We want a 1:18 radio-controlled sports car that stands up into a robot, for our toy range next Christmas. It's for kids of six and up, who play on indoor floors and show the change to their friends over and over. We'd have it made under contract, 200,000 a year, and it sits at the cheap end of the shelf, so every extra piece and minute of assembly counts. As a car it should look like a low, wedge-shaped supercar with no robot face showing. As a robot it needs a proper head, legs and arms held out.

One key on the handset starts the change, either way, and it should be over in 2 seconds without help. It has to drive and turn on the spot in both shapes, at 0.6 m/s or better. The car can be up to 260 mm long, 120 wide and 70 high, mirrors included. The robot should stand at least 170 mm tall and be no wider than 200. Keep it under 400 g with batteries. Kids will grab it halfway through the change, and that mustn't break it. Nor should a 10 N knock, from front or back, at the standing robot's shoulders.

It runs at 4.5 V on ordinary AA cells and listens to our existing 27 MHz handset. The handset and the decoder's program are somebody else's job. We'd like working headlights. It must pass EN 71 and ASTM F963, and a child must not get at the batteries without a tool, or lose the fastener when the door is open. How you build it, and who makes what, is up to you.

**Design reasoning**

Positions are in mm: x across the car, y rearward from the rear axle, z up from the floor.

**What the brief asks of the mechanism**

The hard cases are the start of the lift, when everything that rises lies stretched out forward; a hand that blocks or forces the change; and a knock on the standing figure. Cost asks for few motors.

**1. Leave the heavy half on the floor**

The rear of the car stays down as a driving base. The front underside stands up as legs and chest, the hood becomes the shoulders, and the roof hangs behind. Motors, board and cells stay in the base. Estimated moving masses are 30 g of legs, 52 g of hood and arms, and 22 g of roof and head. At the start the hip needs (30 × 55 + 52 × 108 + 22 × 60) g mm × 9.81 = 0.084 N m. Three cells carried in the hood would add 69 g × 108 mm, or 0.073 N m, and nearly double it.

**2. One motor for every joint of the change**

Separate motors for neck, roof and arms would add 3 × 17.5 g. On an estimated 343 g that gives 395 g before any gears, and costs three more motor bridges. Instead, base, legs, hood and roof form a four-bar loop close to a parallelogram. The hip turns 90 degrees, and the loop brings the hood up 5 degrees nose-down and turns the roof 88 degrees. The hip-to-neck length of 109 puts the neck at z 129 and the top of the robot at 194.

**3. A face that hides itself**

The roof has a front tongue that fills a notch in the hood. The head is glued under it, so it is covered in the car and rises with the roof. It needs no joint of its own.

**4. Arms from the same movement**

The doors and front wheels are the arms. A cross pin on the roof, 9.5 from its front hinge, pushes a slider 9.8 forward in the hood. Slots at 45 degrees turn two inner links through 5 mm cranks. Outer links keep the doors within 6 degrees of the car's length. Links of about 37 give 180 across the mirrors. A spring on each outer link keeps the play on one side.

**5. Lift drive and its fuse**

- A 130-size motor gives 1 mN m at about half its 9,100 rpm. The train is 32/9 × 3.2³ × 21/12 = 204 to 1. At 60% efficiency the hip gets 0.12 N m against 0.084, and the springs help further.
- At that speed, 4,550 × 6 / 204 = 134 degrees a second, or 0.7 s for the stroke.
- Without a slip clutch, 10 N at the neck would put 1.08 N m / 8.4 mm = 129 N on the last teeth. That is about 134 MPa on a 4 mm face at module 0.8 with a form factor of 0.3, too much for nylon.
- Two sprung crown discs therefore slip at an estimated 0.15 N m. This limits the teeth to 18 N and about 19 MPa.
- The output gear's large wheel carries 11 N and is 3.6 wide. The faster wheels carry a third of that or less and are 1.8 wide.

**6. Turning on the spot with front wheels that look real**

At rated torque the rear wheels can turn the car with 2 × 0.008 / 0.0165 × 0.042 = 0.041 N m. Front tyres 121 ahead, with friction of 0.8, would stall that turn once they carried 0.42 N. A castor with 7.5 trail at y = -94 carries the front in both shapes, and in the car the front tyres hang 2.3 off the floor. Each rear wheel has its own 130 motor and a 10 to 1 train, so the car steers by wheel speed and needs no steering gear. At 450 rpm a 33 mm tyre runs 0.78 m/s.

**7. Power, radio and wires that cross joints**

Three AA cells lie across the car and load from below. The door has a tongue and a necked screw that stays in it, which runs in a steel nut. One board carries the 27 MHz receiver, the decoder and three motor bridges. Supply, motors and lamps have plugs of 2.5, 2 and 1.5 pitch, so no lead fits where it would do harm. The lamps' pair has slack under the left haunch, then climbs the left leg in two slots that grip it. The decoder ends each stroke when motor current rises at a moulded stop.

**Making it at 200,000 a year**

- Body, base, gearbox and legs: injection-moulded ABS, mostly with 1.1 to 1.5 walls, 1 degree of draft on outlines and 0.6 on ribs. Most shapes open along one direction; slides are kept for cross bores, grooves, pockets and the grille.
- Gears: moulded acetal and nylon, mostly paired. The three middle lift gears run acetal on acetal, with grease.
- Slider: acetal. Arm links: nylon. Tyres: TPE. Headlamp lenses: polycarbonate.
- Axles and hinge pins: 2 mm cold-headed steel. Hip shaft: 4 mm square key steel, sawn.
- Contacts: stamped steel strip, nickel plated. Springs: coiled wire.
- Bought: motors, cells, switch, LEDs, plain pins, screws, nut and washer.

**Putting it together**

1. Fit contacts, switch, nut and castor to the chassis, and stake the nut in.
2. Lay in the wheel drive and screw its cover down.
3. Build the clutch as a closed cartridge on its shaft, close the lift gearbox around it, and set it on the chassis.
4. Fit the board, foot cover and roof hinge.
5. Slide the legs down over the clutch's tongues and put in two hip screws.
6. Pin on the carrier with links and slider, plug in the lamps, then screw on the rear shell.
7. Drop the roof's cross pin into the slider's fork, and glue the roof to its hinge.
8. Fit the hood, lift spring, wheels and arms, then the cells and their door.

For service, the rear shell comes off after four screws from below, with the legs folded through 83 of their 90 degrees. The glued roof does not come off its hinge cleanly; that is the price of a roof without visible screws.

**Check against the brief**

- No face showing in the car, and head, legs and arms on the robot: met; the face points down under the roof's tongue.
- Car size: met, 230 × 104 × 61 against 260 × 120 × 70. Joint play can leave each door up to an estimated 2.5 proud, so 109 wide at worst.
- Robot size: met, 194 tall (at least 170) and about 180 wide (at most 200).
- Mass under 400 g: met on estimates. The working figure is 315 g, but the pieces add up to 343 g; weigh the first samples.
- Change in 2 s at one key: 0.7 s by calculation; to be tested both ways and with tired cells.
- 0.6 m/s in both shapes: 0.78 m/s at rated load; to be tested, also on carpet, where the castor's 9 mm roller may drag, and including whether a hard start lifts the robot's castor. Stalled motors push with 2 × 0.016 / 0.0165 = 1.9 N; set that against the robot's centre of mass first, and if it tips, the decoder must ramp the start.
- Turning on the spot: provided for in both shapes; to be tested.
- Grabbed during the change: the clutch limits the gears' load; slip torque and pinching of fingers to be tested. A hand can bend the arm links without slipping the clutch; their strength and the slider's are still to be calculated.
- 10 N knock: a free toy topples or folds first. With the base held, a push from behind slips the clutch and folds the robot. From the front, the legs lean on stops only about 24 above the hip, which take 10 × 108 / 24 = 45 N. The stress this puts on the 1.5 thick stops and the foot cover's screws is not worked out yet. To be tested.
- 4.5 V on AA cells and headlights: met.
- 27 MHz handset: provided for; range to be tested.
- Battery access: met in layout, with a tool needed and the screw captive.
- EN 71 and ASTM F963: to be tested.
- Cheap to make: not costed. One motor drives the whole change, but the many small pieces still take assembly time. Price them and time the assembly before ordering tools.
- Changing over and over: life not shown. Ask the buyer for a number of changes, then run gears, clutch, lift spring and the lamps' wires through it.
- Known thin margin: fatigue in the arm springs' hooks, which needs a cycle test.

design.py (build123d, millimetres) builds the pieces and their assembly, and ends with product, the parts list, where each made piece names the folder of its shop programs. Part 1 of 3:

FILE: design.py
"""Transforming radio-controlled robot car, 1:18, standing as a robot and facing -y.

The base is drawn where it stands and the legs upright. Hood, carrier, arms and roof are drawn
as they lie in the car, and are placed by the four-bar loop of base, legs, hood and roof.
"""

import math
from functools import cache

from build123d import *


# ---- moulding and fastening ----
WALL = 1.4
DRAFT = 1
FINE = 0.6  # draft on ribs, bosses and seats
PIN = 2  # steel axles and hinge pins
RUN = 2.2  # moulded bore in which a pin turns
SNUG = 2.15  # the same, greased, where play would tell: gears, castor and cowl hinge
PRESS = 1.98  # moulded bore that grips a knurled pin
SLIP = 2.06  # moulded bore that steadies a pin's far end
SCREW = 2
PILOT = 1.6
PILOT_DEPTH = 6
CLEAR = 2.3
BOSS = 4
WELL = 4.6  # room for a screw head
WELL_BOSS = 7
PEG = 2
PEG_HOLE = 2.1
PAN_HEAD = [(1.9, 0), (1.9, 0.96), (1.3, 1.66)]
WASHER_HEAD = [(2.75, 0), (2.75, 0.5), (1.8, 0.5), (1.3, 1.3)]

# ---- the four-bar loop, (y, z) ----
HIP = (-61, 21)  # A2, legs on the base
NECK = (-74, 129)  # A3, hood on the chest, standing
COWL = (-127, 34.5)  # A4, roof on the hood, in the car
DECK = (-16, 48.8)  # A5, roof on the base
FOLD = 90

# ---- wheels ----
WHEEL_D = 33
WHEEL_W = 10.5
WHEEL_X = 36.5  # inner face of the tyres
AXLE = (0, WHEEL_D / 2)
FRONT_AXLE = (-121, 18.8)  # the castor carries the car, and the front tyres stay 2.3 off the floor
DRUM_D = 28.6
DRUM_W = 8.8
WEB_Z = 5.5
HUB_D = 5.4
HUB_OUT = 1.3
HUB_FLOOR = 6.5  # the axle is pressed home on it
FACE_D = 28.4
SPOKES = 5
LUG_CIRCLE = 6.4
TREADS = 36
STUB_LENGTH = 11
STUB_HEAD = (4, 0.8)
PIN_HEAD = (3.2, 0.7)
KNURL = 3
POINT = 0.8  # taper at the tip of each pin

# ---- castor ----
CASTOR_Y = -94
CASTOR_TURN = 54
CASTOR_TRAIL = 7.5
ROLLER_D = 9
ROLLER_W = 3
FORK_W = 7
FORK_TOP = 9.7
THRUST_WASHER = (5, 2.2, 0.3)  # ISO 7089 M2
THRUST_Z = 10
BRACKET_Z = (10.9, 15.5)
BRACKET_TOP = BRACKET_Z[1]
BRACKET_X = 11.4
KINGPIN_Z = BRACKET_TOP - 1.2 - STUB_LENGTH  # under its head, with its tip home in the bracket

# ---- chassis ----
BELLY = 5
FLOOR = BELLY + WALL
RIM = 9
SUNK = 7  # seat of the screw heads in the belly
TAIL_SEAM = 26
TRAY = [(0, -76.8), (12, -76.8), (12, -79), (14, -79), (19, -97.5), (24.5, -97.5), (27, -84), (27, -79), (36, -78.5), (44.5, -70), (44.5, -19.5), (35.3, -19.5), (35.3, 24), (0, 24)]
DIFFUSER = {  # plan at each height
    BELLY: [(0, 18.5), (35.5, 18.5), (36, 22), (35, 30.5), (0, 31)],
    12: [(0, 18.3), (38, 18.3), (40, 21), (37.5, 35), (0, 38)],
    TAIL_SEAM: [(0, 18), (39, 18), (41.5, 21), (37, 42), (0, 44)],
}
STUD = (19, -85.2)
STUD_D = 5.8
STUD_TOP = 13.83  # the folded legs lie on it
STRAKE = [(29, BELLY + 0.2), (37.5, 8), (39.9, 20), (29, 20)]
STRAKE_X = (8, 19)
SILL_SCREW = (40.4, -64)
TAIL_SCREW = (28, 34.5)
TOE_SCREW = (20, -74.6)
EAR_SCREW = (22, -42)
EAR_Z = 28
DRIVE_SCREW = (20, 7.6)

# ---- battery bay for three AA cells (IEC R6, 14.5 x 50.5 at most) ----
CELL_D = 14.3
CELL_L = 50.3
CELL_PITCH = 14.55
BAY_Y = -30
CELL_Z = 13.7
BAY_X = 27.9
BAY_HALF = 21.95
BAY_ROOF = 21.1
BAY_WALL = 1.15
BAY_TOP = 22.4
CONTACT_T = 0.4
CONTACT_W = 11
DIMPLE = (2.6, 0.5)  # reaches a plus pole between the slots' lips, which hold a reversed cell off
CONTACT_Z = (7, 20.5)
TAB = (3.2, 5.4)
CONTACT_HOLE = 1.6  # the die's pilot; in a terminal it takes the wire
TAB_HOLE = CONTACT_Z[1] - CELL_Z + TAB[1] - 1.6
CELL_SPRING = dict(wire=0.45, outer=5, active_coils=4, free_length=8.9)
CELL_SPRING_FITTED = 2 * (BAY_X - CONTACT_T) - DIMPLE[1] - CELL_L
DOOR_SCREW = (33.5, BAY_Y)
CAPTIVE_SCREW = (1.5, 4.5, 7)  # M2: neck, its length, whole length
CAPTIVE_HOLE = 1.7
NUT = (4, 1.6)  # ISO 4032 M2
NUT_Z = SUNK + CAPTIVE_SCREW[1] + 0.1
NUT_BOSS = NUT[0] + 2.5
NUT_LIP = (2.6, 0.8)  # the boss's rim, heat-staked over the nut: opening and thickness
NUT_BOSS_TOP = NUT_Z + NUT[1] + NUT_LIP[1]
TONGUE = (-32.6, -36, 14)  # x of its step and its tip, and its width
SWITCH = (35.5, -47)
SWITCH_Z = 10.2
SWITCH_KNOB = 7
SWITCH_HOLES = 15
SWITCH_TRAVEL = 3

# ---- 130-size motor, to the FA-130 outline ----
MOTOR_D = 20.1
MOTOR_FLATS = 15.1
MOTOR_L = 25
MOTOR_NOSE = (6.15, 1.6)
MOTOR_TAIL = (10, 2.3)
MOTOR_SHAFT = 8
MOTOR_TAG = (11.3, 3.5, -22.6)  # tip of a solder tag

# ---- gears, 20 degree involute ----
MODULE = 0.5
HIP_MODULE = 0.8
SHIFT = 0.35
BACKLASH = 0.12
FACE = 2
LIFT_FACES = (3.6, 1.8, 1.8, 1.8)  # the lift's large wheels, from the output back
GEAR_GAP = 0.3
GEAR_WEB = 1.3
GATE_R = 3.6  # the pin gate stands on the web or in a pocket, below the thrust face
GATE_POCKET = (1.6, 0.5)  # diameter and depth
PINION_TEETH = 9
PINION_L = 3
PINION_BORE = 1.95
SMALL_TEETH = 10
DRIVE_TEETH = 36
AXLE_TEETH = 25
IDLER_TEETH = 20
LIFT_TEETH = 32
OUTPUT_TEETH = 12
CLUTCH_TEETH = 21

# ---- wheel drive ----
DRIVE_GEAR_Y = MODULE * (AXLE_TEETH + SMALL_TEETH) / 2
DRIVE_MOTOR_Y = DRIVE_GEAR_Y + MODULE * (DRIVE_TEETH + PINION_TEETH) / 2
DRIVE_MOTOR_X = 8.5
DRIVE_GEAR_X = 0.9
DRIVE_GEAR_L = 5.8
AXLE_X = 4  # under the half axle's head
AXLE_LENGTH = WHEEL_X + HUB_FLOOR - AXLE_X
AXLE_GEAR_X = 3.5
AXLE_GEAR_L = 3.2
CRADLE_X = (6.9, 8.4)
WELL_X = (33.7, 35)
CRADLE_Y = (DRIVE_MOTOR_Y - 9.1, DRIVE_MOTOR_Y + 9.1)
DRIVE_ROOF = 26.6
DRIVE_TOP = 27.9
DRIVE_PIN = 16
BOARD = (52, 23, 1.6)
BOARD_AT = (0, 21, 31.5)
BOARD_HOLE_X = 22.5
JST_PH, JST_EH, JST_ZH = (2, 6), (2.5, 6), (1.5, 4.5)  # pitch and height of the sockets
# x and series of each socket; supply, lamps and motors differ, so that no lead fits where it would do harm
SOCKETS = {"right motor": (-20, JST_PH), "lift motor": (-10, JST_PH), "supply": (1.1, JST_EH), "lamps": (10.7, JST_ZH), "left motor": (20, JST_PH)}
SOCKET_Y = -8.2
AERIAL_PAD = (-22.5, 7.5)
WIRE = 0.9
LAMP_WIRE = 0.6
PINCH = 1.15  # slot that grips the lamps' pair of wires
PINCH_AT = (25, -4.6, DRIVE_TOP + 2.4)

# ---- lift gearbox and clutch ----
OUTPUT_ANGLE = 58
IDLER_ANGLE = 14.3
CASE_X = 13.6
CASE_WALL = 1.2
CASE_SEAM = 9
CASE = [(-73.4, 10, 2), (-65, 10, 2), (-56, 14.5, 2), (-53.3, 19.3), (-48, BAY_TOP), (-17, BAY_TOP, 2), (-11, 28.1), (8.8, 28.1, 3), (8.8, 46.3, 3), (-10.5, 46.3),
        (-13, 51.8, 2.5), (-24, 51.8, 2.5), (-31, 44.6), (-51.3, 44.6, 2), (-52.3, 42), (-61.2, 42, 6), (-66.2, 29), (-73.4, 15.5, 2)]
CASE_SCREWS = [(-70.2, 13), (-48.7, 41.6), (-27.7, 41.6)]
LIFT_MOTOR_X = 4.2
CLUTCH_W = 4
CROWN_TEETH = 8
CROWN_H = 0.8
CROWN_LAND = 5.4  # degrees
CROWN_D = (6.4, 9.4)
DISC_T = 2
SQUARE = 4  # the hip shaft, of key steel DIN 6880
SHAFT_X = 21
BUSH_D = 8
BUSH_NECK = 6.8
BUSH_FLANGE = 1.2
KEY = (3.6, 29.7)  # the bush's tongue in the leg: width, and x of its end
HIP_SEAT = 31.4
CLUTCH_SPRING = dict(wire=0.8, outer=8, active_coils=3, free_length=11.3)  # 19 N seated, 22 N on the crests
DISC_BACK = CLUTCH_W / 2 + CROWN_H + DISC_T
BUSH_X = CASE_X - CASE_WALL - BUSH_FLANGE - 0.15
CLUTCH_SPRING_FITTED = BUSH_X - DISC_BACK
LIFT_SPRING = dict(wire=0.5, outer=3.6, active_coils=72, free_length=42)
SPRING_X = 6.5
CHEST_HOOK = (-64.2, 80.6)
ROOF_HOOK = (-64, 52)

# ---- foot cover, (y, z) ----
FOOT_X = (14, 26.8)
COVER_BACK = -52.6
FOOT = [(-82.3, 0), (-81.6, 23.5, 3), (-73.3, 26), (-72.3, 28.3), (-70, 37.8, 2), (-65.5, 43, 3), (-58, 43.5), (-40, 43.5), (-40, 0)]
INSTEP = [(-75.3, 0), (-74.9, 22.5, 1.5), (-69.4, 28), (-68.4, 31.6), (-61.5, 46, 2), (-40, 46), (-40, 0)]
SHIN = [(15.2, 26), (25.6, 26), (25.4, 40), (15.4, 40)]
SHIN_PLATES = [  # profile, and outline (x, z)
    ([(-72.9, 26.6), (-72.7, 30.6), (-71.2, 31.2), (-71.8, 27.5)], SHIN),
    ([(-71.55, 31.3), (-71.45, 34), (-70.4, 34.4), (-71, 31.3)], SHIN),
    ([(-70.75, 34.5), (-70.65, 37.2), (-69.5, 37.6), (-70.2, 34.5)], [(15.3, 34), (21.4, 34), (19.3, 38), (15.4, 38)]),
]
INSTEP_LIP = [(-74.9, 21.2), (-74.85, 23.3), (-73.4, 23.5), (-73.8, 21.2)]
ANKLE_PANEL = (-72.9, -66.4, 21)  # y from and to, and top
TOE_FLUTE = 22.6
INSTEP_PANEL = [(-68.7, 30.2), (-68.6, 33), (-63.4, 44.4), (-61.8, 44.6), (-67.8, 31.4)]

# ---- rear shell: plans at each height, and top profiles at each x ----
FLANK = {
    RIM: [(34, -85.5), (46, -71), (46.2, -52), (46.3, -49), (46.5, -10), (46.5, 17), (37.5, 38), (20, 41.5), (0, 42)],
    15.5: [(33.5, -81.5), (44.6, -69.5), (45.6, -51.5), (46.1, -48), (46.3, -10), (46.3, 17), (37.3, 37.8), (20, 41.3), (0, 41.8)],
    17.5: [(33.3, -80.5), (43, -68.5), (39, -50.5), (45.9, -47), (46.2, -10), (46.2, 17), (37.2, 37.7), (20, 41.2), (0, 41.7)],
    42: [(32.5, -61), (37.6, -51), (35.8, -39), (45.2, -35.5), (45.5, -10), (45.5, 16), (36, 36.5), (20, 40.5), (0, 41)],
    62: [(31, -54), (35.6, -43), (34.6, -31), (44.6, -27), (45, -10), (45, 15), (35, 35.5), (20, 40), (0, 40.5)],
}
HAUNCH = {
    0: [(-90, 56), (-25, 55.4), (-5, 53.5), (10, 49.8), (28, 43), (46, 35)],
    21: [(-90, 55.4), (-25, 54.8), (-5, 52.6), (10, 48.2), (28, 41.2), (46, 33.5)],
    28: [(-90, 55), (-25, 48.3), (-5, 45), (12, 42.6), (28, 39.6), (46, 32.5)],
    34: [(-90, 61), (-50, 54), (-25, 48.6), (0, 44.6), (22, 42), (46, 32)],
    36: [(-90, 42.5), (-50, 42.6), (-25, 44), (0, 44.7), (22, 42), (46, 31)],
    42: [(-90, 39), (-45, 40), (-22, 42.3), (0, 44.4), (20, 41.5), (46, 29)],
    45: [(-90, 35), (-45, 37), (-22, 40), (0, 42), (20, 38.5), (46, 27)],
    48: [(-90, 30), (-45, 32), (-22, 35), (0, 37), (20, 33), (46, 24)],
}
SHELL_EDGE = [(-80.7, 8), (-56, 42.3), (-51.5, 55), (-51, 65)]
# corners of the side scoop, and how far its hollow lies inward and rearward of each, in walls
INTAKE = [(33.4, -38, 50.8, 1.6, 1), (36.6, -36, 50, 0.8, 1), (40.5, -34, 41, 0.8, 1), (33.2, -41, 41, 1.6, 1), (33.25, -6, 44, 1.6, -5), (39, -12, 42.6, 0.8, -3)]
# the cockpit's edge: two notches for the roof's hinge, and the sail panels that close the roof's rear corners
COCKPIT = [(0, -95), (32.1, -95), (32.1, -33.7), (20.8, -32.4), (20.1, -24.6), (13.6, -24.6), (13.6, -25.5), (0, -25.5)]
HAUNCH_VENT = [(43, -29.5), (28.5, 13), (25.5, 11), (39.6, -29.5)]
HAUNCH_BUMP = [(38.6, -3, 44.2), (38.6, 15, 42.6), (36.2, 6, 43.8), (41.2, 6, 43.6), (38.6, 6, 45.2)]
REAR_ARCH = 19.5
SPINE = [(7.5, -27, -1), (4.5, -27, 0.1), (4.5, -18, 1.3), (7.5, -18, -1), (3, 4, 1.3), (2, 19, 0.9), (3.5, 20, -1)]  # x, y, height over the deck
LOUVRES = (-18, -6, 6)
WING_Z = 55.5
WING_X = 41
WING_PEG = (WING_X - 0.9, 19.5)
WING_SECTION = [(26, 53.9), (26, 55.1), (36, WING_Z), (45, 56), (45, 54.6), (36, 53.6)]
WING_PLAN = [(0, 32.5), (20, 31), (WING_X - 0.5, 27), (WING_X - 0.5, 39), (20, 43), (0, 44)]
WING_PLATE = [(26.5, 56, 1), (40, 56, 1), (36.5, 47.5, 1), (23.5, 43), (23, 36), (15.5, 36), (16.5, 44)]
PYLON = [(21.4, WING_Z), (40, WING_Z), (33, 47), (30, 40), (22, 40)]

# ---- legs and chest, (x, z) ----
BACK = -63
BREAST_Y = -73.5
BREAST_R = 48
CHEST = [(0, 79.5), (20.5, 81), (24.2, 85), (26, 95), (24.8, 97.6), (27.2, 101), (27, 126.8), (17.2, 126.8), (17, 126), (0, 126)]
PEC = [(10.9, 115.8), (9.6, 104.3), (16.7, 102.2), (26, 108.2), (24.6, 115), (26, 120.7)]
PEC_PANEL = [(21.6, 114), (16.5, 114), (14, 109.5), (14, 108.3), (16.6, 107), (21.6, 110.5)]
THIGH_PLATE = [(-65.8, 85), (-65.8, 79), (-63.5, 77), (-57, 76.6), (-57, 85)]  # (y, z)
FAULD = [(9.1, 80.5), (20.3, 81.6), (23.6, 85.3), (25.4, 94.8), (24.2, 96.9), (17.7, 93.9), (14.1, 89.9), (9.1, 89.1)]
ARMOUR = [(0, 97.8), (3.7, 97.8), (9.2, 89.5), (13.9, 90.3), (17.5, 94.3), (25.2, 98.8), (26.2, 107.8), (16.7, 101.8),
          (9.2, 104), (10.5, 116.1), (26.2, 121.2), (26.4, 126.6), (17.4, 126.6), (17.2, 125.7), (0, 125.7)]
COLLAR = [(21.2, 125.3), (4.4, 125.3), (2.3, 120.9), (11.5, 116.8), (20.6, 120.4)]
RIB_PLATE = [(25.7, 107), (16.5, 101.3), (18.3, 95.2), (24.9, 99.2)]
BELLY_PLATE = [(13.7, 102.2), (9, 103.4), (3.7, 98.7), (7.6, 92.4), (10.4, 91.8)]
BELLY_MARK = [(9.8, 95.4), (6.6, 97.4), (8.2, 93.8), (9.4, 93.6)]
BELLY_BAR = [(0, 98.1), (3.3, 98.1), (3.1, 99.7), (0, 99.7)]
CHEVRON = [(0.5, 125.4), (0.5, 120.3), (8.8, 115.2), (9.3, 116.1), (1.6, 120.7), (1.6, 125.4)]
GEM_CLASP = [(5.7, 105.2), (7.3, 104.4), (7.7, 111), (5.7, 109.4)]
GEM = [(0, 100.7), (5.2, 104.7), (5.2, 109.7), (7.6, 111.6), (7.9, 114.7), (0, 119.8)]
GEM_FACETS = [(0, -78.5, 112.7), (0, -75.2, 100), (0, -75.2, 120.6), (9, -74.6, 115), (6, -74.8, 103), (10, -71, 121), (10, -71, 99)]
BUCKLE = [(0, 78.6), (8.7, 78.8), (8.7, 89.2), (3.4, 97.3), (0, 97.3)]
TASSET = [(0, -74.6, 79.2), (8.8, -73.2, 79.2), (13.2, -69.6, 79.2), (14.2, -68.2, 74.6), (6.8, -70.4, 75), (0, -68.6, 72.2),
          (14.2, -60, 74.6), (13.2, -60, 79.2), (0, -60, 72.2)]
SHIELD = [(0, 83.6), (3.1, 85.6), (3.2, 91.4), (5, 93), (2.5, 96), (0, 96)]
ARMOUR_SCREWS = (106, 114)
BUCKLE_SCREW = 89
ARMOUR_SEAT = -70
LEG_Y = -66.8
LEG_BACK = -57.5
LEG_TAPER = [(BACK, 86.3), (LEG_BACK, 80)]  # (y, z): the legs' walls run out into the chest's ribs
CHANNEL_TOP = 80.4
LEG_FRONT = [(13.8, 84.1), (18.6, 59), (19.4, 44.5), (27.6, 44.5), (25.2, 59), (19.6, 84.1)]
LEG_REAR = [(8.8, 84), (14.4, 59), (14.8, 44.1), (29, 44.1), (27.6, 59), (23.8, 84)]
TRIM = [(14, 80), (15.3, 73.5), (18.6, 59.2), (19.4, 44.5), (28.6, 44.5), (26, 55.5), (20.2, 80.6)]
TRIM_T = 1.35
TRIM_PEGS = [(18.2, 73), (23.4, 50)]
CHEEK_X = (27.2, 31.6)
CHEEK_Z = (15.5, 61)
LUG_X = (13.6, 17)
LUG_R = 3
CHEST_RIBS = [[(9.2, 79), (12.8, 79), (12.8, 100), (10.8, 100), (10.3, 85)], [(20.8, 79), (23, 79), (23, 100), (20.8, 100)]]
WIRE_NOTCHES = [(23.5, 29.3, 52.4, 56.6, -62), (4.4, 11, 123, 128, -67.8)]  # x and z from and to, and floor
CHEEK_POCKETS = [(26, 35), (48, 58)]
LEG_PINCHES = [(29.4, 34, 49, -60.2), (17.2, 79, 84, -64.8)]  # x, z from and to, and floor

# ---- hood: top profiles at each x ----
BONNET = {
    0: [(-186, 22), (-179, 27.5), (-165, 32.7), (-148, 38.2), (-132, 42.5), (-100, 45)],
    11: [(-181, 22), (-174, 27.5), (-161, 33.3), (-147, 38.5), (-132, 42.3), (-100, 45)],
    15: [(-179, 22), (-172, 26.3), (-160, 31.5), (-147, 36.7), (-132, 41.3), (-100, 44)],
    27: [(-172.3, 23.3), (-166, 27.5), (-157, 32.2), (-145, 37), (-131, 41), (-100, 43)],
    32: [(-169.8, 24), (-164, 27.6), (-156, 31.8), (-145, 36.3), (-130, 40.3), (-100, 41.5)],
    35.5: [(-168, 21), (-163.5, 27), (-155, 33.5), (-142, 39), (-125, 42.6), (-100, 40.5)],
    40: [(-165, 19), (-160.5, 25), (-152, 32), (-140, 38.5), (-123, 43), (-100, 39.5)],
    44: [(-162, 17), (-158, 22.5), (-150, 29.5), (-138, 36.7), (-122, 41.5), (-100, 37)],
    46: [(-160, 15.5), (-156, 19.5), (-148, 26.5), (-137, 34.5), (-121, 39.8), (-100, 34)],
}
SCREEN_BASE = [(0, -132), (11, -131.3), (22, -128), (30, -124), (35.9, -120)]
FENDER_END = -106
FRONT_ARCH = (-121, 17.5, 20.5)
NOTCH = [(0, -162), (7.2, -162), (10.2, -158.5), (10.2, -126), (0, -126)]
COWL_SCOOP = [(11.4, -139.8), (31, -128.5), (30, -126), (22, -130.5), (11.4, -133.5)]
LAMP = [(40.5, -130.5, 0.5), (39.2, -130.5, 0.6), (37.4, -136, 3), (35.9, -153, 9), (36, -165.4, 0.8), (41.6, -160.2, 1), (40, -150, 9)]
LAMP_FOOT = 22.8
LAMP_GATE = (35.35, -154)  # relief in the hood for the mark of the lens's gate
GRILLE_MIDDLE = [[(-14.5, 12), (14.5, 12), (10.6, 17.2), (-10.6, 17.2)], [(-8.8, 18.6), (8.8, 18.6), (7.4, 20.8), (-7.4, 20.8)]]
GRILLE_SIDE = [[(25, 12), (34, 12), (33.8, 17.8), (20, 17.4)], [(19, 18.9), (26.5, 19.2), (26, 22.2), (15.5, 20.8)], [(31.8, 19.3), (34, 19.3), (34, 21.6), (32.4, 22.4)]]
COWL_LUG_X = (10.4, 13.4)
NOSE_SCREW = (0, -178.5)
HOOD_SCREW = (24, -149)

# ---- carrier ----
SPLITTER_Z = (11.6, 13)
SPLITTER = [(0, -183.5), (7, -182), (17, -181.8), (37, -169), (47.6, -161.5), (47.6, -142), (32, -142), (32, -165.8), (28.4, -168), (0, -168)]
WINGLET = [(-161, 12), (-155.5, 22), (-151, 22), (-142.2, 12)]
PLATE_Z = (21, 22.4)
PLATE_END = -125
HUB_PAD = [(17.3, -145.6), (32, -145.6), (33, -136), (32.2, -133), (26.8, -132), (23.6, -127), (17.3, -127)]  # ribs under the links' posts
HUB_POCKETS = [[(18.7, -144.2), (30.4, -144.2), (30.7, -140.8), (18.7, -140.8)], [(18.7, -139.4), (26.6, -139.4), (25.6, -133.8), (18.7, -133.8)]]
PAD_Z = 19.4
BARREL_R = 2.6
LED_AT = (38.5, -152, 19)

# ---- arms: left side, (x, y) in the car ----
OUTER_ROOT = (30, -136)
OUTER_LINK = 37
INNER_ROOT = (21, -130.2)
INNER_LINK = 37.8
OVERTRAVEL = 2  # the slots draw the links this far past shut; the springs take it back as they close the joints' play
OVERSHOOT = 1  # and this far past open, at the dead centre
LINK_Z = (24.9, 28.5)
HUB_Z = 22.65
END_PLAY = 0.12  # posts and stubs stand this far proud, as shoulders for their screws
LINK_W = 4
LINK_EYE = 6.6
STUB = 4.2
STUB_BORE = 4.35
LINK_CRANK = 5
CRANK_PIN = 3
SLOT_ANGLE = 45
CAM_Z = (30.1, 31.5)
ROOF_CRANK = 9.5
ROOF_CRANK_ANGLE = 23
FORK_LEAN = 27  # the arms open early, and the crank ends at its dead centre
FORK_X = (3.8, 6.8)
TINE_X = 2.9
TINE_TOP = 33.3
SLIDER_X = 16
SLIDER_Y = (-148, -125.5)
BRACE_T = 2.8  # the cross wall that ties the slider's rails to its fork
BRACE_TOP = 30
BRACE_RAIL = 3  # width of the rails behind it
ARM_SPRING = dict(wire=0.4, outer=4.4, active_coils=23, free_length=9.6)  # 1.1 N with the arm out, 2.4 N with it shut
ARM_HOOK = 2.4  # from each end of its coils to the middle of the eye
FLAG = (3.3, 4.9, 33.7)  # the spring's eye on the outer link, from its root
SPRING_EYE = (32.05, -157.5, 25.2)  # and on the carrier
STOP_X = (42.6, 45.6)
SHELF_Z = (LINK_Z[1], 30.1)
BEAM_X = (31, 36)
BEAM_Z = (12, 24.5)
BEAM_WEB = 2
BEAM_END = -73
SHELF_TOP = 31.5
WASHER_WELL = 5.9
DOOR_PEGS = [(-98, 27), (-96, 15.5), (-76.5, 28)]

# ---- door: sections (x, z) at each y, and its rear edge (y, z) ----
DOOR = {
    -108: [(46.5, 7.5), (46.1, 13), (44.6, 14.3), (44.8, 25), (45.6, 32), (44.6, 35.5), (38.5, 38.5)],
    -88: [(47, 7.2), (46.6, 13), (44.6, 14.3), (44.6, 25), (45.4, 33.5), (44.4, 36.5), (38, 39.3)],
    -50: [(48, 6.8), (47.6, 13), (46.4, 14.3), (45.4, 25), (46.2, 35), (45.2, 38), (39.6, 41)],
}
DOOR_EDGE = [(-74, 5), (-72.6, 12.5), (-74.4, 14.6), (-63.5, 26), (-57.5, 35), (-53.5, 38.2), (-56, 43)]
DOOR_PANEL = [(-92.8, 31), (-93.7, 27), (-95.5, 15.4), (-106, 15.4), (-106, 31)]
MIRROR = (45.5, -92, 43)

# ---- roof: y, crown height, rail (x, z), sill (x, z) ----
CABIN = [(-134, 41.6, 32, 37, 34.5, 35.3), (-120, 47.5, 32.6, 42.5, 35, 40.6), (-105, 53, 30.5, 48.3, 35.2, 42), (-85, 58, 27.5, 54.5, 34.6, 43),
         (-65, 59, 26.3, 56, 32.6, 43.6), (-45, 58, 24.5, 55.5, 30.6, 44.5), (-24, 55.9, 22, 54.3, 28, 45.5)]
SIDE_WINDOW = [(33.8, -107), (28.6, -84), (27.2, -64), (25.6, -42), (30.3, -50), (31.8, -65), (33.6, -85)]
ROOF_END = -25.8
# corners of the air scoop, and how far its hollow lies behind each, in walls
SCOOP = [(5, -52, 56, 1), (8.5, -42, 56, 0), (7.5, -24, 54.5, -1), (3.2, -49, 60, 1), (5, -42, 60, 0), (4.5, -24, 57.2, -1),
         (0, -54, 56, 1), (0, -50.4, 60.4, 1), (0, -42, 60.6, 0), (0, -24, 57.7, -1)]
ROOF_RIB = [(6, -107), (7, -107), (7, -66.4), (10.5, -62.7), (10.5, -36), (9.5, -36), (9.5, -62.3), (6, -66)]
FLAP = [(0, -161.6), (7, -161.6), (9.8, -158.3), (9.8, -146), (8.4, -145.5), (8.4, -129), (0, -129)]
FLAP_SCOOP = [(0.6, -144.2), (7.4, -141.5), (7.4, -133.8), (0.6, -134.3)]
FLAP_SLOPE = 16.5
FLAP_T = 2.2
FLAP_ROOT = (-132, 42.5)
ROOF_LUG_X = (7.2, 10.2)
HEAD_Y = -144.5
HINGE_PEG = (9, -31)
HINGE_Z = (50.4, 52)
GOOSE_X = (15.6, 19)
GOOSE_REACH = 24.6
# head: depth below the flap's root, half width, chin, crown
SKULL = [(0, 8.9, 11.7, 11.8), (5, 8.65, 11.45, 11.55), (9, 8.3, 11.1, 11.2), (13, 7.2, 10.2, 9.8), (16, 5, 8.2, 7.2), (17.4, 2.2, 5.2, 3.5)]
# face reliefs: (x, height above the head's middle)
MASK = [(0, -1.8), (1.6, -1.2), (6.8, -1.4), (7.3, 2), (6.2, 5.8), (4.4, 7.4), (2.2, 5.2), (0, 3.2)]
EYE = [(1.1, 0.3), (4.2, -0.4), (5.7, 0.6), (5.7, 2.9)]
CREST = [(0, 4.8), (1.7, 6.5), (2.3, 10.1), (0, 10.5)]
MOUTH_GUARD = [(0, -2.9), (6.6, -2.5), (5.6, -6.2), (2.8, -8.6), (0, -7.4)]
MOUTH_PLATE = [(0.25, -3.3), (3.5, -3.1), (2.9, -7.6), (0.25, -7)]
CHIN = [(0, -8.5), (1.5, -9.2), (1.3, -10.4), (0, -10.5)]
HEAD_PEGS = (-3.5, 3.5)

# ---- lengths of the hinge pins ----
NECK_PIN = 2 * LUG_X[1]
COWL_PIN = 2 * COWL_LUG_X[1]
DECK_PIN = 2 * GOOSE_X[1]
CRANK_PIN_LENGTH = 20


# ---- kinematics ----
def polar(centre, length, angle):
    return centre[0] + length * math.cos(math.radians(angle)), centre[1] + length * math.sin(math.radians(angle))


def heading(a, b):
    return math.degrees(math.atan2(b[1] - a[1], b[0] - a[0]))


def turned(point, centre, angle):
    return polar(centre, math.dist(centre, point), heading(centre, point) + angle)


def knee(a, from_a, b, from_b, side):
    """Where two bars from a and b meet, on that side of the line from a to b."""
    span = math.dist(a, b)
    return polar(a, from_a, heading(a, b) + side * math.degrees(math.acos((from_a**2 + span**2 - from_b**2) / (2 * from_a * span))))


def about_x(centre, angle):
    return Pos(0, *centre) * Rot(angle, 0, 0) * Pos(0, -centre[0], -centre[1])


def about_z(centre, angle):
    return Pos(*centre, 0) * Rot(0, 0, angle) * Pos(-centre[0], -centre[1], 0)


NECK_CAR = turned(NECK, HIP, FOLD)
COWL_UP = knee(NECK, math.dist(NECK_CAR, COWL), DECK, math.dist(DECK, COWL), 1)
HOOD_PITCH = heading(NECK, COWL_UP) - heading(NECK_CAR, COWL)
ROOF_RISE = (heading(DECK, COWL_UP) - heading(DECK, COWL)) % -360
CRANK_CAR = polar(COWL, ROOF_CRANK, ROOF_CRANK_ANGLE - 90)
CRANK_UP = turned(CRANK_CAR, COWL, ROOF_RISE - HOOD_PITCH)
SLIDE = CRANK_CAR[0] - CRANK_UP[0] + (CRANK_CAR[1] - CRANK_UP[1]) * math.tan(math.radians(FORK_LEAN))
SLOT_LEAD = SLIDE * math.cos(math.radians(SLOT_ANGLE)) / LINK_CRANK - math.cos(math.radians(SLOT_ANGLE - OVERTRAVEL))
INNER_SWING = 90 - SLOT_ANGLE + math.degrees(math.asin(SLOT_LEAD))
INNER_TIP = polar(INNER_ROOT, INNER_LINK, 90)
OUTER_TIP = polar(OUTER_ROOT, OUTER_LINK, 90)
INNER_OUT = turned(INNER_TIP, INNER_ROOT, -INNER_SWING)
OUTER_OUT = knee(OUTER_ROOT, OUTER_LINK, INNER_OUT, math.dist(INNER_TIP, OUTER_TIP), -1)
OUTER_SWING = 90 - heading(OUTER_ROOT, OUTER_OUT)
ARM_YAW = heading(OUTER_OUT, INNER_OUT) - heading(OUTER_TIP, INNER_TIP)
FLAG_OUT = Vector(*turned((OUTER_ROOT[0] + FLAG[0], OUTER_ROOT[1] + FLAG[1]), OUTER_ROOT, -OUTER_SWING), FLAG[2])
ARM_SPRING_WAY = (FLAG_OUT - Vector(SPRING_EYE)).normalized()
ARM_SPRING_ENDS = (Vector(SPRING_EYE) + ARM_HOOK * ARM_SPRING_WAY, FLAG_OUT - ARM_HOOK * ARM_SPRING_WAY)
ARM_SPRING_FITTED = (ARM_SPRING_ENDS[1] - ARM_SPRING_ENDS[0]).length

ROOF_HOOK_UP = turned(ROOF_HOOK, DECK, ROOF_RISE)
SPRING_HEADING = heading(CHEST_HOOK, ROOF_HOOK_UP)
SPRING_ENDS = (polar(CHEST_HOOK, 2.2, SPRING_HEADING), polar(ROOF_HOOK_UP, -3, SPRING_HEADING))
LIFT_SPRING_FITTED = math.dist(*SPRING_ENDS)

OUTPUT_AT = polar(HIP, HIP_MODULE * (CLUTCH_TEETH + OUTPUT_TEETH) / 2, OUTPUT_ANGLE)
LIFT_AT = [polar(OUTPUT_AT, k * MODULE * (LIFT_TEETH + SMALL_TEETH) / 2, 0) for k in (1, 2, 3)]
# the idler has no profile shift, so the shifts of its two mates go into the centre distances
IDLER_AT = polar(LIFT_AT[-1], MODULE * ((LIFT_TEETH + IDLER_TEETH) / 2 - SHIFT), IDLER_ANGLE)
LIFT_MOTOR_AT = polar(IDLER_AT, MODULE * ((IDLER_TEETH + PINION_TEETH) / 2 + SHIFT), IDLER_ANGLE)
GEAR_PLANES = [CLUTCH_W / 2 + 0.25 + sum(LIFT_FACES[:k]) + k * GEAR_GAP for k in range(4)]  # where each large wheel begins
GEAR_ENDS = [start + face for start, face in zip(GEAR_PLANES, LIFT_FACES)]


# ---- features ----
def spot(axis, u, v, level):
    return Vector({"X": (level, u, v), "Y": (u, level, v), "Z": (u, v, level)}[axis])


def tan(angle):
    return math.tan(math.radians(angle))


def twin(half):
    """A symmetric outline from its half at +x."""
    return half + [(-x, *rest) for x, *rest in reversed(half) if x]


def box(u0, u1, v0, v1, *radius):
    return [(u0, v0, *radius), (u1, v0, *radius), (u1, v1, *radius), (u0, v1, *radius)]


def hexagon(centre, flats):
    return [polar(centre, flats / math.sqrt(3), 60 * k) for k in range(6)]


def inset(points, by):
    """The outline moved inward, with mitred corners."""
    sense = math.copysign(1, sum(a[0] * b[1] - b[0] * a[1] for a, b in zip(points, points[1:] + points[:1])))
    moved = []
    for a, b, c in zip(points[-1:] + points, points, points[1:] + points[:1]):
        bend = (heading(b, c) - heading(a, b) + 180) % 360 - 180
        corner = polar(b, by / math.cos(math.radians(bend / 2)), heading(a, b) + bend / 2 + 90 * sense)
        moved.append((*corner, *(max(r - by * math.copysign(1, bend * sense), 0.4) for r in b[2:])))
    return moved


def outline(points, level, axis="Z"):
    """A closed wire through (u, v) or (u, v, corner radius)."""
    ends, edges = [], []
    for a, b, c in zip(points[-1:] + points, points, points[1:] + points[:1]):
        bend = (heading(b, c) - heading(a, b) + 180) % 360 - 180
        if len(b) > 2:
            run = b[2] * tan(abs(bend) / 2)
            crest = polar(b, run * tan(abs(bend) / 4), heading(a, b) + bend / 2 + math.copysign(90, bend))
            ends.append([polar(b, run, heading(b, a)), crest, polar(b, run, heading(b, c))])
        elif abs(bend) > 1e-6:
            ends.append([b])
    for here, after in zip(ends, ends[1:] + ends[:1]):
        if len(here) == 3:
            edges.append(Edge.make_three_point_arc(*(spot(axis, *p, level) for p in here)))
        edges.append(Edge.make_line(spot(axis, *here[-1], level), spot(axis, *after[0], level)))
    return Wire(edges)


def prism(points, start, end, axis="Z", draft=DRAFT):
    """The outline at level start, extruded to level end; its sides lean in by the draft."""
    way = spot(axis, 0, 0, end - start)
    solid = Solid.extrude(Face(outline(points, start, axis)), way)
    if not draft:
        return solid
    sides = [f for f in solid.faces() if abs(f.normal_at().dot(way.normalized())) < 0.5]
    return solid.draft(sides, Plane(spot(axis, 0, 0, start), z_dir=way), draft)


def rod(at, d, start, end, axis="Z", draft=0):
    """A round boss or hole, d across at level start; it narrows toward level end by the draft."""
    plane, length = Plane(spot(axis, *at, start), z_dir=spot(axis, 0, 0, end - start)), abs(end - start)
    return Solid.make_cone(d / 2, d / 2 - length * tan(draft), length, plane) if draft else Solid.make_cylinder(d / 2, length, plane)


def post(at, d, tip, root, axis="Z"):
    """A drafted boss, d across at its tip."""
    return rod(at, d, tip, root, axis, -FINE)


def bore(at, d, mouth, floor, axis="Z", draft=0):
    """A hole with a lead-in at its mouth."""
    way = math.copysign(1, floor - mouth)
    return rod(at, d, mouth, floor, axis, draft) + rod(at, d + 0.6, mouth - 0.05 * way, mouth + 0.3 * way, axis, 45)


def pilot(at, mouth, floor, axis="Z"):
    """The drafted hole in which a screw forms its thread."""
    return bore(at, PILOT + 0.06, mouth, floor, axis, FINE)


def pin_bores(at, near, far, inner, outer):
    """The bores for a pin that comes from the left, through lugs between these x; the near one has a lead-in."""
    return [bore(at, near, outer, inner - 1, "X") + rod(at, near + 0.6, outer + 0.05, 70, "X"), rod(at, far, 1 - inner, -70, "X")]


def stack(plans, axis="Z"):
    """A ruled loft through outlines, {level: points}."""
    return Solid.make_loft([outline(points, level, axis) for level, points in plans.items()], ruled=True)


def facets(points):
    return ConvexPolyhedron(points, mode=Mode.PRIVATE).solid()


def both(*solids):
    """Each solid and its mirror image across the centre plane."""
    return [s for solid in solids for s in (solid, solid.mirror(Plane.YZ))]


def cut(*solids):
    add(list(solids), mode=Mode.SUBTRACT)


def arch(y, z, radius):
    """The room for a pair of wheels; its sides run straight down, with the 3 degrees that a shut-off needs."""
    return prism([(y - radius - 1, 0), (y - radius + 1, z + radius, radius - 0.4), (y + radius - 1, z + radius, radius - 0.4), (y + radius + 1, 0)], -60, 60, "X", 0)


def panel(profiles, bottom, shift=(0, 0, 0), flank=34):
    """A creased body panel, lofted across the car through curved profiles; with shift, the room under it."""
    wires = []
    for station in sorted({side * x for x in profiles for side in (1, -1)}):
        x = station - math.copysign(shift[0] * min(1, (station / flank) ** 2), station)
        place = lambda y, z: Vector(x * (1 - (z - bottom) * tan(DRAFT) / flank), y + shift[1], z - shift[2])
        rows = profiles[abs(station)]
        top = [place(y, z) for y, z in rows]
        front, rear = place(rows[0][0] - (rows[0][1] - bottom) * tan(2 * DRAFT), bottom), place(rows[-1][0], bottom)
        wires.append(Wire([Edge.make_spline(top), Edge.make_line(top[-1], rear), Edge.make_line(rear, front), Edge.make_line(front, top[0])]))
    return Solid.make_loft(wires, ruled=True)


def mirrored(part):
    with BuildPart() as other:
        add(part.mirror(Plane.YZ))
    return other.part


# ---- hood and carrier ----
@cache
def bonnet(shift=(0, 0, 0)):
    return panel(BONNET, SPLITTER_Z[1], shift)


def grille_slots():
    slots = [prism(w, -200, y, "Y", 0) for w, y in zip(GRILLE_MIDDLE + GRILLE_SIDE, (-174, -178, -164, -169, -165.5))]
    return slots[:2] + both(*slots[2:])


def lamp_window(play=0.0):
    return prism(inset(LAMP, play - 0.15), LAMP_FOOT, 46, draft=-1.5)


def cowl_bores():
    return pin_bores(COWL, PRESS, SLIP, COWL_LUG_X[0], COWL_LUG_X[1] - 0.15)


def make_hood():
    skin = bonnet((0.6, 0.6, 0.7))
    with BuildPart() as hood:
        add(bonnet())
        cut(bonnet((WALL, WALL, 1.6)))
        # opening for the windscreen and notch for the head flap
        cut(prism(twin(SCREEN_BASE + [(SCREEN_BASE[-1][0], FENDER_END), (60, FENDER_END), (60, -90), (0, -90)]), 0, 60, draft=0))
        cut(prism(twin(NOTCH), 25, 60, draft=0), prism(box(-COWL_LUG_X[1] - 0.2, COWL_LUG_X[1] + 0.2, SCREEN_BASE[0][1] + 0.3, -120), 25, 60, draft=0))
        cut(arch(*FRONT_ARCH), *(scoop - bonnet((0, 0, 0.5)) for scoop in both(prism(COWL_SCOOP, 36, 50, draft=0))))
        # grille with its two slanted vanes
        cut(*grille_slots())
        add(both(facets([(9.4, -182.2, 21), (11, -181.6, 21), (9.4, -180.6, 21), (11, -180.2, 21),
                         (16, -181.8, 13.05), (17.8, -181.4, 13.05), (16, -177.6, 13.05), (17.8, -176.8, 13.05)])))
        x, y = LAMP_GATE
        cut(*both(lamp_window(), prism(box(x, x + 1.2, y - 1.6, y + 1.6), 28, 46, draft=-1.5)))
        # roof hinge lugs, slider hold-downs, stops for the open arms and screw bosses
        lug = prism([(COWL[0] + 2.8, COWL[1] - 2.8, 2.7), (COWL[0] + 2.6, COWL[1] + 2.8, 2.5),
                     (SCREEN_BASE[0][1] + 0.3, 38.6), (SCREEN_BASE[0][1] + 0.3, 44), (-138, 44), (-131, COWL[1] - 2.8, 2)], *COWL_LUG_X, "X", 0)
        lug &= prism(box(COWL_LUG_X[0] + 0.15, COWL_LUG_X[1] - 0.15, -145, -120), 31, 45, draft=-FINE)
        rib = prism([(-156, 32.5), (-131.8, 36), (-131.8, 45), (-156, 45)], 9, 13, "X", 0) & prism(box(NOTCH[3][0] + 0.25, NOTCH[3][0] + 1.25, -160, -120), 31, 45, draft=-FINE)
        hold_down = prism(box(SLIDER_X - 1.2, SLIDER_X - 0.1, SLIDER_Y[0], -131.5), CAM_Z[1] + 0.1, 45, draft=-FINE)
        edge = OUTER_ROOT[1] - LINK_W / 2 + (STOP_X[0] - OUTER_ROOT[0]) * tan(90 - OUTER_SWING - OVERSHOOT)
        stop = prism([(-147, 24), (edge - 3, 24), (edge, 27.5), (edge + 0.2, 45), (-147.2, 45)], 40, 47, "X", 0) & prism(box(*STOP_X, -150, -130), 24, 45, draft=-FINE)
        bosses = [post(NOSE_SCREW, BOSS, 20.5, 35), *both(post(HOOD_SCREW, BOSS, PLATE_Z[1], 45))]
        add([s & skin for s in (*both(lug, rib, hold_down, stop), *bosses)])
        cut(pilot(NOSE_SCREW, 20.5, 25.8), *both(pilot(HOOD_SCREW, PLATE_Z[1], PLATE_Z[1] + 6)), *cowl_bores())
    return hood.part


def make_left_lamp():
    with BuildPart() as lamp:
        add(lamp_window(0.04) & bonnet((-0.1, -0.15, -0.15)))
        cut(bonnet((WALL, WALL, 1.55)))
    return lamp.part


def make_right_lamp():
    return mirrored(make_left_lamp())


def carrier_bores():
    return pin_bores(NECK_CAR, RUN, RUN, 1, LUG_X[0] - 0.3) + both(rod(SPRING_EYE[1:], 1.6, SPRING_EYE[0] - 1.5, 70, "X"))

def make_carrier():
    low, high = PLATE_Z
    bridge = twin([(0, -168.8), (28.6, -168.8), (32.8, -166), (32.8, -142), (0, -142)])
    with BuildPart() as carrier:
        add(prism(twin(SPLITTER), *SPLITTER_Z))
        add(both(prism(WINGLET, 46, 48, "X", 0) & prism(box(46.3, 47.55, -170, -130), SPLITTER_Z[1] - 0.5, 25, draft=FINE)))
        # bridge over the folded chest, and the plate that carries the arm links
        add(prism(bridge, SPLITTER_Z[0], high, draft=FINE))
        add(prism(twin([(0, -142.6), (32.6, -142.6), (33.6, -136), (32.6, -132.6), (27, -131.6), (24, -126.4), (17.6, PLATE_END), (0, PLATE_END)]), low, high))
        cut(prism(twin([(0, -167.4), (28.2, -167.4), (31.4, -165.2), (31.4, -142.8), (33.4, -142.8), (33.4, -135), (0, -135)]), 5, low, draft=FINE))
        cut(*both(prism(box(LUG_X[0] - 0.35, LUG_X[1] + 0.4, -173, -160), 5, 14.6, draft=FINE)))
        cut(prism(box(-9.5, 9.5, -163, -134, 3), low - 1, high + 1, draft=0))
        # hinge barrel A3
        half = LUG_X[0] - 0.25
        y, z = NECK_CAR
        barrel = [(y - BARREL_R, z - BARREL_R, BARREL_R - 0.05), (y + BARREL_R, z - BARREL_R, BARREL_R - 0.05),
                  (y + BARREL_R + 0.15, low + 0.1), (y + 1, low + 0.1), (y + 1, 12), (y - BARREL_R - 0.07, 12)]
        add(prism(barrel, -15, 15, "X", 0) & prism(box(-half - 0.1, half + 0.1, -175, -160), high, 4, draft=FINE))
        # eyes for the arm springs
        x, y, z = SPRING_EYE
        eye = prism([(y - 2.3, high - 0.2), (y + 2.3, high - 0.2), (y + 2.1, z + 2.1, 2), (y - 2.1, z + 2.1, 2)], x - 1, x + 1, "X", 0)
        add(both(eye & prism(box(x - 0.6, x + 0.6, y - 5, y + 5), high - 0.2, z + 3, draft=FINE)))
        cut(*carrier_bores())
        # nose tower, posts for the links, slider guides and lamp sockets
        add(rod(NOSE_SCREW, 7.8, 12, 20.5, draft=2))
        cut(rod(NOSE_SCREW, WELL + 0.3, 11, 19.1, draft=DRAFT), rod(NOSE_SCREW, CLEAR, 18, 22), *both(rod(HOOD_SCREW, CLEAR, low - 1, high + 1)))
        add(both(prism(HUB_PAD, low + 0.1, PAD_Z, draft=FINE)))
        cut(*both(*(prism(pocket, PAD_Z - 0.1, low, draft=FINE) for pocket in HUB_POCKETS)))
        for root in (OUTER_ROOT, INNER_ROOT):
            add(both(rod(root, 6, high - 0.1, HUB_Z - 0.02), post(root, STUB, LINK_Z[1] + END_PLAY, high)))
            cut(*both(pilot(root, LINK_Z[1] + END_PLAY, PAD_Z - 1)))
        add(both(prism(box(SLIDER_X + 0.08, SLIDER_X + 1.3, SLIDER_Y[0] - SLIDE, PLATE_END - 0.2), high - 0.2, 24.6, draft=FINE)))
        add(both(post(LED_AT[:2], 5.6, LED_AT[2], 12)))
        cut(*both(rod(LED_AT[:2], 3.2, LED_AT[2] + 1, SPLITTER_Z[1], draft=FINE), prism(box(LED_AT[0] - 1, LED_AT[0] + 1, LED_AT[1] - 4, LED_AT[1]), LED_AT[2] + 1, SPLITTER_Z[1], draft=FINE)))
    return carrier.part


# ---- arms ----
def make_slider():
    """The roof's crank pin moves it, and its slots turn the inner links. The springs keep each pin on one wall, and the clearance
    lies at the other. A cross wall keeps the rails from spreading. If an arm is pushed in, its link lies on the roof's edge, 18 degrees on."""
    floor, (front, rear), (inner, outer) = PLATE_Z[1] + 0.1, SLIDER_Y, FORK_X
    pin = polar(polar(INNER_ROOT, LINK_CRANK, 90 + OVERTRAVEL), 0.07, SLOT_ANGLE + 90)
    far = polar(pin, (INNER_ROOT[0] + LINK_CRANK - pin[0]) / math.cos(math.radians(SLOT_ANGLE)), SLOT_ANGLE)
    wall = lambda side, z: (CRANK_CAR[0] + side / math.cos(math.radians(FORK_LEAN)) - (z - CRANK_CAR[1]) * tan(FORK_LEAN), z)
    strip, root, heel = wall(-2, TINE_TOP)[0], wall(1, floor)[0], wall(4, floor)[0]
    with BuildPart() as slider:
        channel = [(0, floor), (SLIDER_X - 0.1, floor), (SLIDER_X, CAM_Z[1]), (SLIDER_X - 1.3, CAM_Z[1]), (SLIDER_X - 1.4, floor + 1.3), (0, floor + 1.3)]
        add(prism(twin(channel), front, rear, "Y", 0) & prism([(front, floor), (rear, floor), (rear - 0.1, CAM_Z[1]), (front + 6, CAM_Z[1]), (front + 0.1, 27)], -20, 20, "X", 0))
        cut(*(prism(box(-x, x, *span), floor - 0.1, floor + 2, draft=0) for x, span in ((11, (front - 1, strip - 5.5)), (12, (strip + 0.5, rear + 1)))))
        corners = [(*polar(far, 5.4, SLOT_ANGLE + turn), 2.5) for turn in (-45, 45)]
        add(both(prism([(SLIDER_X - 1, -136), (21, -130.6), *corners, (SLIDER_X + 0.1, rear - 0.2), (SLIDER_X - 1, rear - 0.2)], *CAM_Z, draft=0)))
        with BuildSketch(Plane.XY.offset(CAM_Z[0] - 0.5)):
            with Locations(((pin[0] + far[0]) / 2, (pin[1] + far[1]) / 2)):
                SlotCenterToCenter(math.dist(pin, far) + 0.6, CRANK_PIN + 0.15, rotation=SLOT_ANGLE)
            mirror(about=Plane.YZ)
        extrude(amount=3, mode=Mode.SUBTRACT)
        # fork for the crank pin: two ramps ahead of it, and behind it a tine that leans over the gap between them
        ramp = [(strip - 0.1, floor), (root + 0.5, floor), (root + 0.5, floor + 1.4), wall(-1.15, floor + 1.4), wall(-1.15, TINE_TOP - 0.6), (strip, TINE_TOP - 0.6)]
        add(both(prism(ramp, inner - 1, outer + 1, "X", 0) & prism(box(inner, outer, strip - 1, heel + 1), floor, TINE_TOP, draft=FINE)))
        tine = [wall(1, floor), (heel, floor), (heel, floor + 2.5), wall(3, TINE_TOP), wall(1.4, TINE_TOP), wall(1, TINE_TOP - 0.5)]
        add(prism(tine, -inner, inner, "X", 0) & prism(box(-TINE_X, TINE_X, strip, heel + 1), floor, TINE_TOP + 1, draft=FINE))
        add(prism(box(-outer, outer, root, heel), floor, floor + 2.5, draft=0))
        back, rail = strip + 0.2, SLIDER_X - BRACE_RAIL
        brace = [(0, back - BRACE_T), (SLIDER_X - 1, back - BRACE_T), (SLIDER_X - 1, rear - 0.1), (rail, rear - 0.1), (rail - 0.6, back), (0, back)]
        add(prism(twin(brace), floor + 1, BRACE_TOP, draft=FINE))
    return slider.part


def link(length):
    """Its hub turns on a post of the carrier, and the stub at its tip in the arm; it points along +y from its root."""
    low, high = LINK_Z
    with BuildPart() as bar:
        add([prism(box(-LINK_W / 2, LINK_W / 2, 0, length), low, high, draft=FINE), rod((0, length), LINK_EYE, low, high, draft=DRAFT)])
        add([rod((0, 0), LINK_EYE, low, end, draft=DRAFT) for end in (HUB_Z, high)])
        add(rod((0, length), STUB, high, SHELF_Z[1] + END_PLAY))
        chamfer(bar.edges().sort_by(Axis.Z)[-1], 0.2)
        cut(bore((0, 0), STUB_BORE + 2 * (high - HUB_Z) * tan(FINE), HUB_Z, high + 1, draft=FINE))
        cut(rod((0, length), PILOT, 31, low - 1), prism(box(-0.7, 0.7, 14, length - 4), low - 0.1, high - WALL))
    return bar.part


def make_inner_link():
    with BuildPart() as bar:
        add([link(INNER_LINK), rod((0, LINK_CRANK), CRANK_PIN, LINK_Z[1], CAM_Z[1] + 0.1)])
        chamfer(bar.edges().sort_by(Axis.Z)[-1], 0.2)
    return bar.part


def make_outer_link():
    """Its flag has an eye for the spring on either side."""
    x, y, z = FLAG
    tee = [(LINK_W / 2, LINK_Z[0]), (LINK_W / 2 + 0.08, z - 0.6), (x + 2, z - 0.6), (x + 2, z + 0.6)]
    with BuildPart() as bar:
        add(link(OUTER_LINK))
        add(prism(twin(tee), y - 2, y + 2, "Y", 0) & prism(box(-x - 1.55, x + 1.55, y - 1.5, y + 1.5, 1.4), LINK_Z[0], z + 1, draft=FINE))
        cut(*both(rod((x, y), 1.2, z - 1, z + 1)))
    return bar.part


def shelf_bores(side=1):
    tips = [(side * x, y) for x, y in (INNER_TIP, OUTER_TIP)]
    return [rod(at, STUB_BORE, SHELF_Z[0] - 0.5, 50) + rod(at, WASHER_WELL, SHELF_Z[1], 50) for at in tips]


def make_left_beam():
    inner, outer = BEAM_X
    front, rear, end = OUTER_TIP[1] - 3.8, INNER_TIP[1] + 3.4, INNER_TIP[0] - 3.4
    with BuildPart() as beam:
        # wheel mount, open toward the wheel
        mount = box(-131, -104.5, *BEAM_Z, 1)
        add(prism(mount, outer, inner, "X"))
        cut(prism(inset(mount, WALL), outer, inner + WALL, "X"))
        add(post(FRONT_AXLE, 7, WHEEL_X - HUB_OUT - 0.2, inner + 1, "X"))
        cut(rod(FRONT_AXLE, STUB_HEAD[0] + 0.7, inner - 0.1, inner + 1.1, "X", DRAFT), bore(FRONT_AXLE, RUN, inner + 1.1, outer + 1, "X"))
        cut(*(prism(box(-116, -106, z, z + 1), inner - 0.1, inner + 0.3, "X", 0) for z in (14, 16.5, 19, 21.5)))
        # web that takes the door, and shelf that takes the links; its end is low, where the roof's sill comes down
        web = [(-105.3, BEAM_Z[0]), (-92, BEAM_Z[0], 2), (BEAM_END, 25, 2), (BEAM_END, SHELF_TOP, 2), (front, SHELF_TOP), (-105.3, BEAM_Z[1])]
        add(prism(web, outer, outer - BEAM_WEB, "X", 0))
        shelf = prism([(outer - 0.5, front), (OUTER_TIP[0] - 2.5, front, 2), (end, INNER_TIP[1] - 2.5, 2), (end, rear, 3), (outer - 0.5, rear)], 27, 32, draft=0)
        shelf &= prism([(outer, 27), (outer, 32), (27.5, 32), (24.5, SHELF_Z[1] + 0.2), (16, SHELF_Z[1] + 0.1), (16, 27)], front - 1, rear + 1, "Y", 0)
        add(shelf & prism(box(front, rear, SHELF_Z[0], SHELF_TOP), outer, 16, "X", FINE))
        cut(*shelf_bores(), *(bore(at, PEG_HOLE, outer, outer - 3, "X") for at in DOOR_PEGS))
    return beam.part


def make_right_beam():
    return mirrored(make_left_beam())


def make_left_door():
    x, y, z = MIRROR
    strip = lambda rows: rows + [(rows[-1][0] - 0.3, rows[-1][1] - 1.3), (rows[-2][0] - 0.9, rows[-2][1] - 1.1)] + [(u - WALL, v + dv) for (u, v), dv in zip(rows[-3::-1], (0, 0, -0.8, -0.8, 0))]
    with BuildPart() as door:
        skin = Solid.make_loft([outline(strip(rows), level, "Y") for level, rows in DOOR.items()])
        add(skin)
        cut(prism(DOOR_PANEL, 44, 50, "X", 0) - skin.moved(Pos(-0.3, 0, 0)))
        cut(prism(DOOR_EDGE + [(-45, 43), (-45, 5)], 30, 52, "X", 0))
        cut(rod(FRONT_ARCH[:2], 2 * FRONT_ARCH[2], 30, 50, "X"))
        cut(prism([(-115, 20), (FENDER_END + 0.6, 20), (FENDER_END + 0.6, 32), (-99, 37), (-103, 39), (-103, 45), (-115, 45)], 30, 50, "X", 0))
        # wing mirror on its stalk
        stalk = [(x - 7.6, 38.3), (x - 1.6, 36), (x - 0.2, 40.3), (x - 0.2, z), (x - 2.4, z), (x - 3, 40), (x - 7.6, 39.4)]
        add(prism(stalk, y - 1.8, y + 1.8, "Y", 0))
        add(Solid.make_loft([Wire([Edge.make_ellipse(w, h, Plane((x + dx, y + dy, z), x_dir=(0, 1, 0), z_dir=(1, 0, 0)))])
                             for dx, dy, w, h in ((-4, 0, 1.6, 1.4), (-0.4, 0, 2.5, 2.1), (3, 0.3, 2.1, 1.7), (6.5, 0.6, 1, 0.8))]))
        # a frame of ribs with a peg at each corner, all cemented to the beam
        add(prism(inset(DOOR_PEGS, -0.45), BEAM_X[1], 44.2, "X", -FINE) - prism(inset(DOOR_PEGS, 0.5), BEAM_X[1] - 1, 45, "X", FINE))
        for at in DOOR_PEGS:
            add([post(at, BOSS - 0.4, BEAM_X[1], 44.2, "X"), rod(at, PEG, BEAM_X[1], BEAM_X[1] - BEAM_WEB, "X")])
    return door.part


def make_right_door():
    return mirrored(make_left_door())


# ---- roof, hinge and head ----
@cache
def cabin(wall=0.0):
    """The cabin's outside; with a wall, the room under it."""
    wires = []
    for y, crown, rail_x, rail_z, sill_x, sill_z in CABIN:
        y += 0.4 * wall
        half = [(rail_x - 0.55 * wall, rail_z - wall), (sill_x - wall, sill_z - 0.5 * wall), (sill_x - wall + 0.15, sill_z - 1.2 - 1.2 * wall)]
        points = [Vector(x, y, z) for x, z in twin(half)]
        wires.append(Wire([Edge.make_three_point_arc(points[-1], (0, y, crown - wall), points[0]), *(Edge.make_line(a, b) for a, b in zip(points, points[1:]))]))
    return Solid.make_loft(wires)


def flap_z(y):
    """Height of the head flap's top."""
    return FLAP_ROOT[1] + (y - FLAP_ROOT[0]) * tan(FLAP_SLOPE)


def under_flap(depth):
    return prism([(y, flap_z(y) - depth) for y in (-170, -125)] + [(-125, 10), (-170, 10)], -15, 15, "X", 0)


def roof_bores():
    return pin_bores(COWL, SNUG, SNUG, ROOF_LUG_X[0], ROOF_LUG_X[1] - 0.1) + pin_bores(CRANK_CAR, PRESS, SLIP, ROOF_LUG_X[0], ROOF_LUG_X[1] - 0.2)


def make_roof():
    scoop = lambda wall: facets(twin([(max(x - wall, 0), y + dy * wall, z - wall) for x, y, z, dy in SCOOP]))
    with BuildPart() as roof:
        add([cabin(), scoop(0)])
        # windscreen and side windows lie a little deeper than their frames
        panes = [prism(twin([(0, -129.5), (11, -128.8), (22, -125.5), (30.5, -119.5), (25.5, -83), (0, -82)]), 35, 70, draft=0),
                 *both(prism(SIDE_WINDOW, 35, 70, draft=0))]
        cut(*(pane - cabin(0.25) for pane in panes))
        cut(cabin(1.5), scoop(1.5))
        add(both((prism(ROOF_RIB, 45, 65, draft=0) & cabin(1)) - cabin(2.3)))
        cut(prism(twin([(0, -145), (45, -145), (45, -113.5)] + [(x, y + 0.5) for x, y in SCREEN_BASE[::-1]]), 25, 70, draft=0))
        cut(prism(twin([(0, ROOF_END), (19.2, ROOF_END), (20, -33.5), (40, -35.5), (40, -15), (0, -15)]), 35, 70, draft=0))
        # head flap with the head's pegs
        add((prism(twin(FLAP), 25, 50, draft=0) & under_flap(0)) - under_flap(FLAP_T))
        cut(*both(prism(FLAP_SCOOP, 35, 50, draft=0) - under_flap(0.6)))
        add([post((0, HEAD_Y + dy), PEG - 0.06, 32, flap_z(HEAD_Y + dy) - 0.7) for dy in HEAD_PEGS])
        # lugs for the hinge pin A4 and the crank pin, and bosses for the roof hinge
        lug = prism([(CRANK_CAR[0] - 2.3, CRANK_CAR[1] - 2.2, 2.1), (CRANK_CAR[0] + 2.3, CRANK_CAR[1] - 2.2, 2.1), (CRANK_CAR[0] + 2.6, 48), (-130.5, 48), (-130.2, 34)], *ROOF_LUG_X, "X", 0)
        lug &= prism(box(ROOF_LUG_X[0] + 0.25, ROOF_LUG_X[1] - 0.25, -140, -115), 23, 46, draft=-FINE)
        add([s - (prism(box(-15, 15, -140, -20), 41, 70, draft=0) - cabin(0.8)) for s in both(lug, post(HINGE_PEG, BOSS + 0.4, HINGE_Z[1], 60))])
        cut(*roof_bores(), *both(bore(HINGE_PEG, PEG_HOLE, HINGE_Z[1], HINGE_Z[1] + 2.9)))
    return roof.part


def hinge_bores():
    return pin_bores(DECK, PRESS, SLIP, *GOOSE_X) + [rod(ROOF_HOOK, PIN, SPRING_X - 2, 50, "X")]
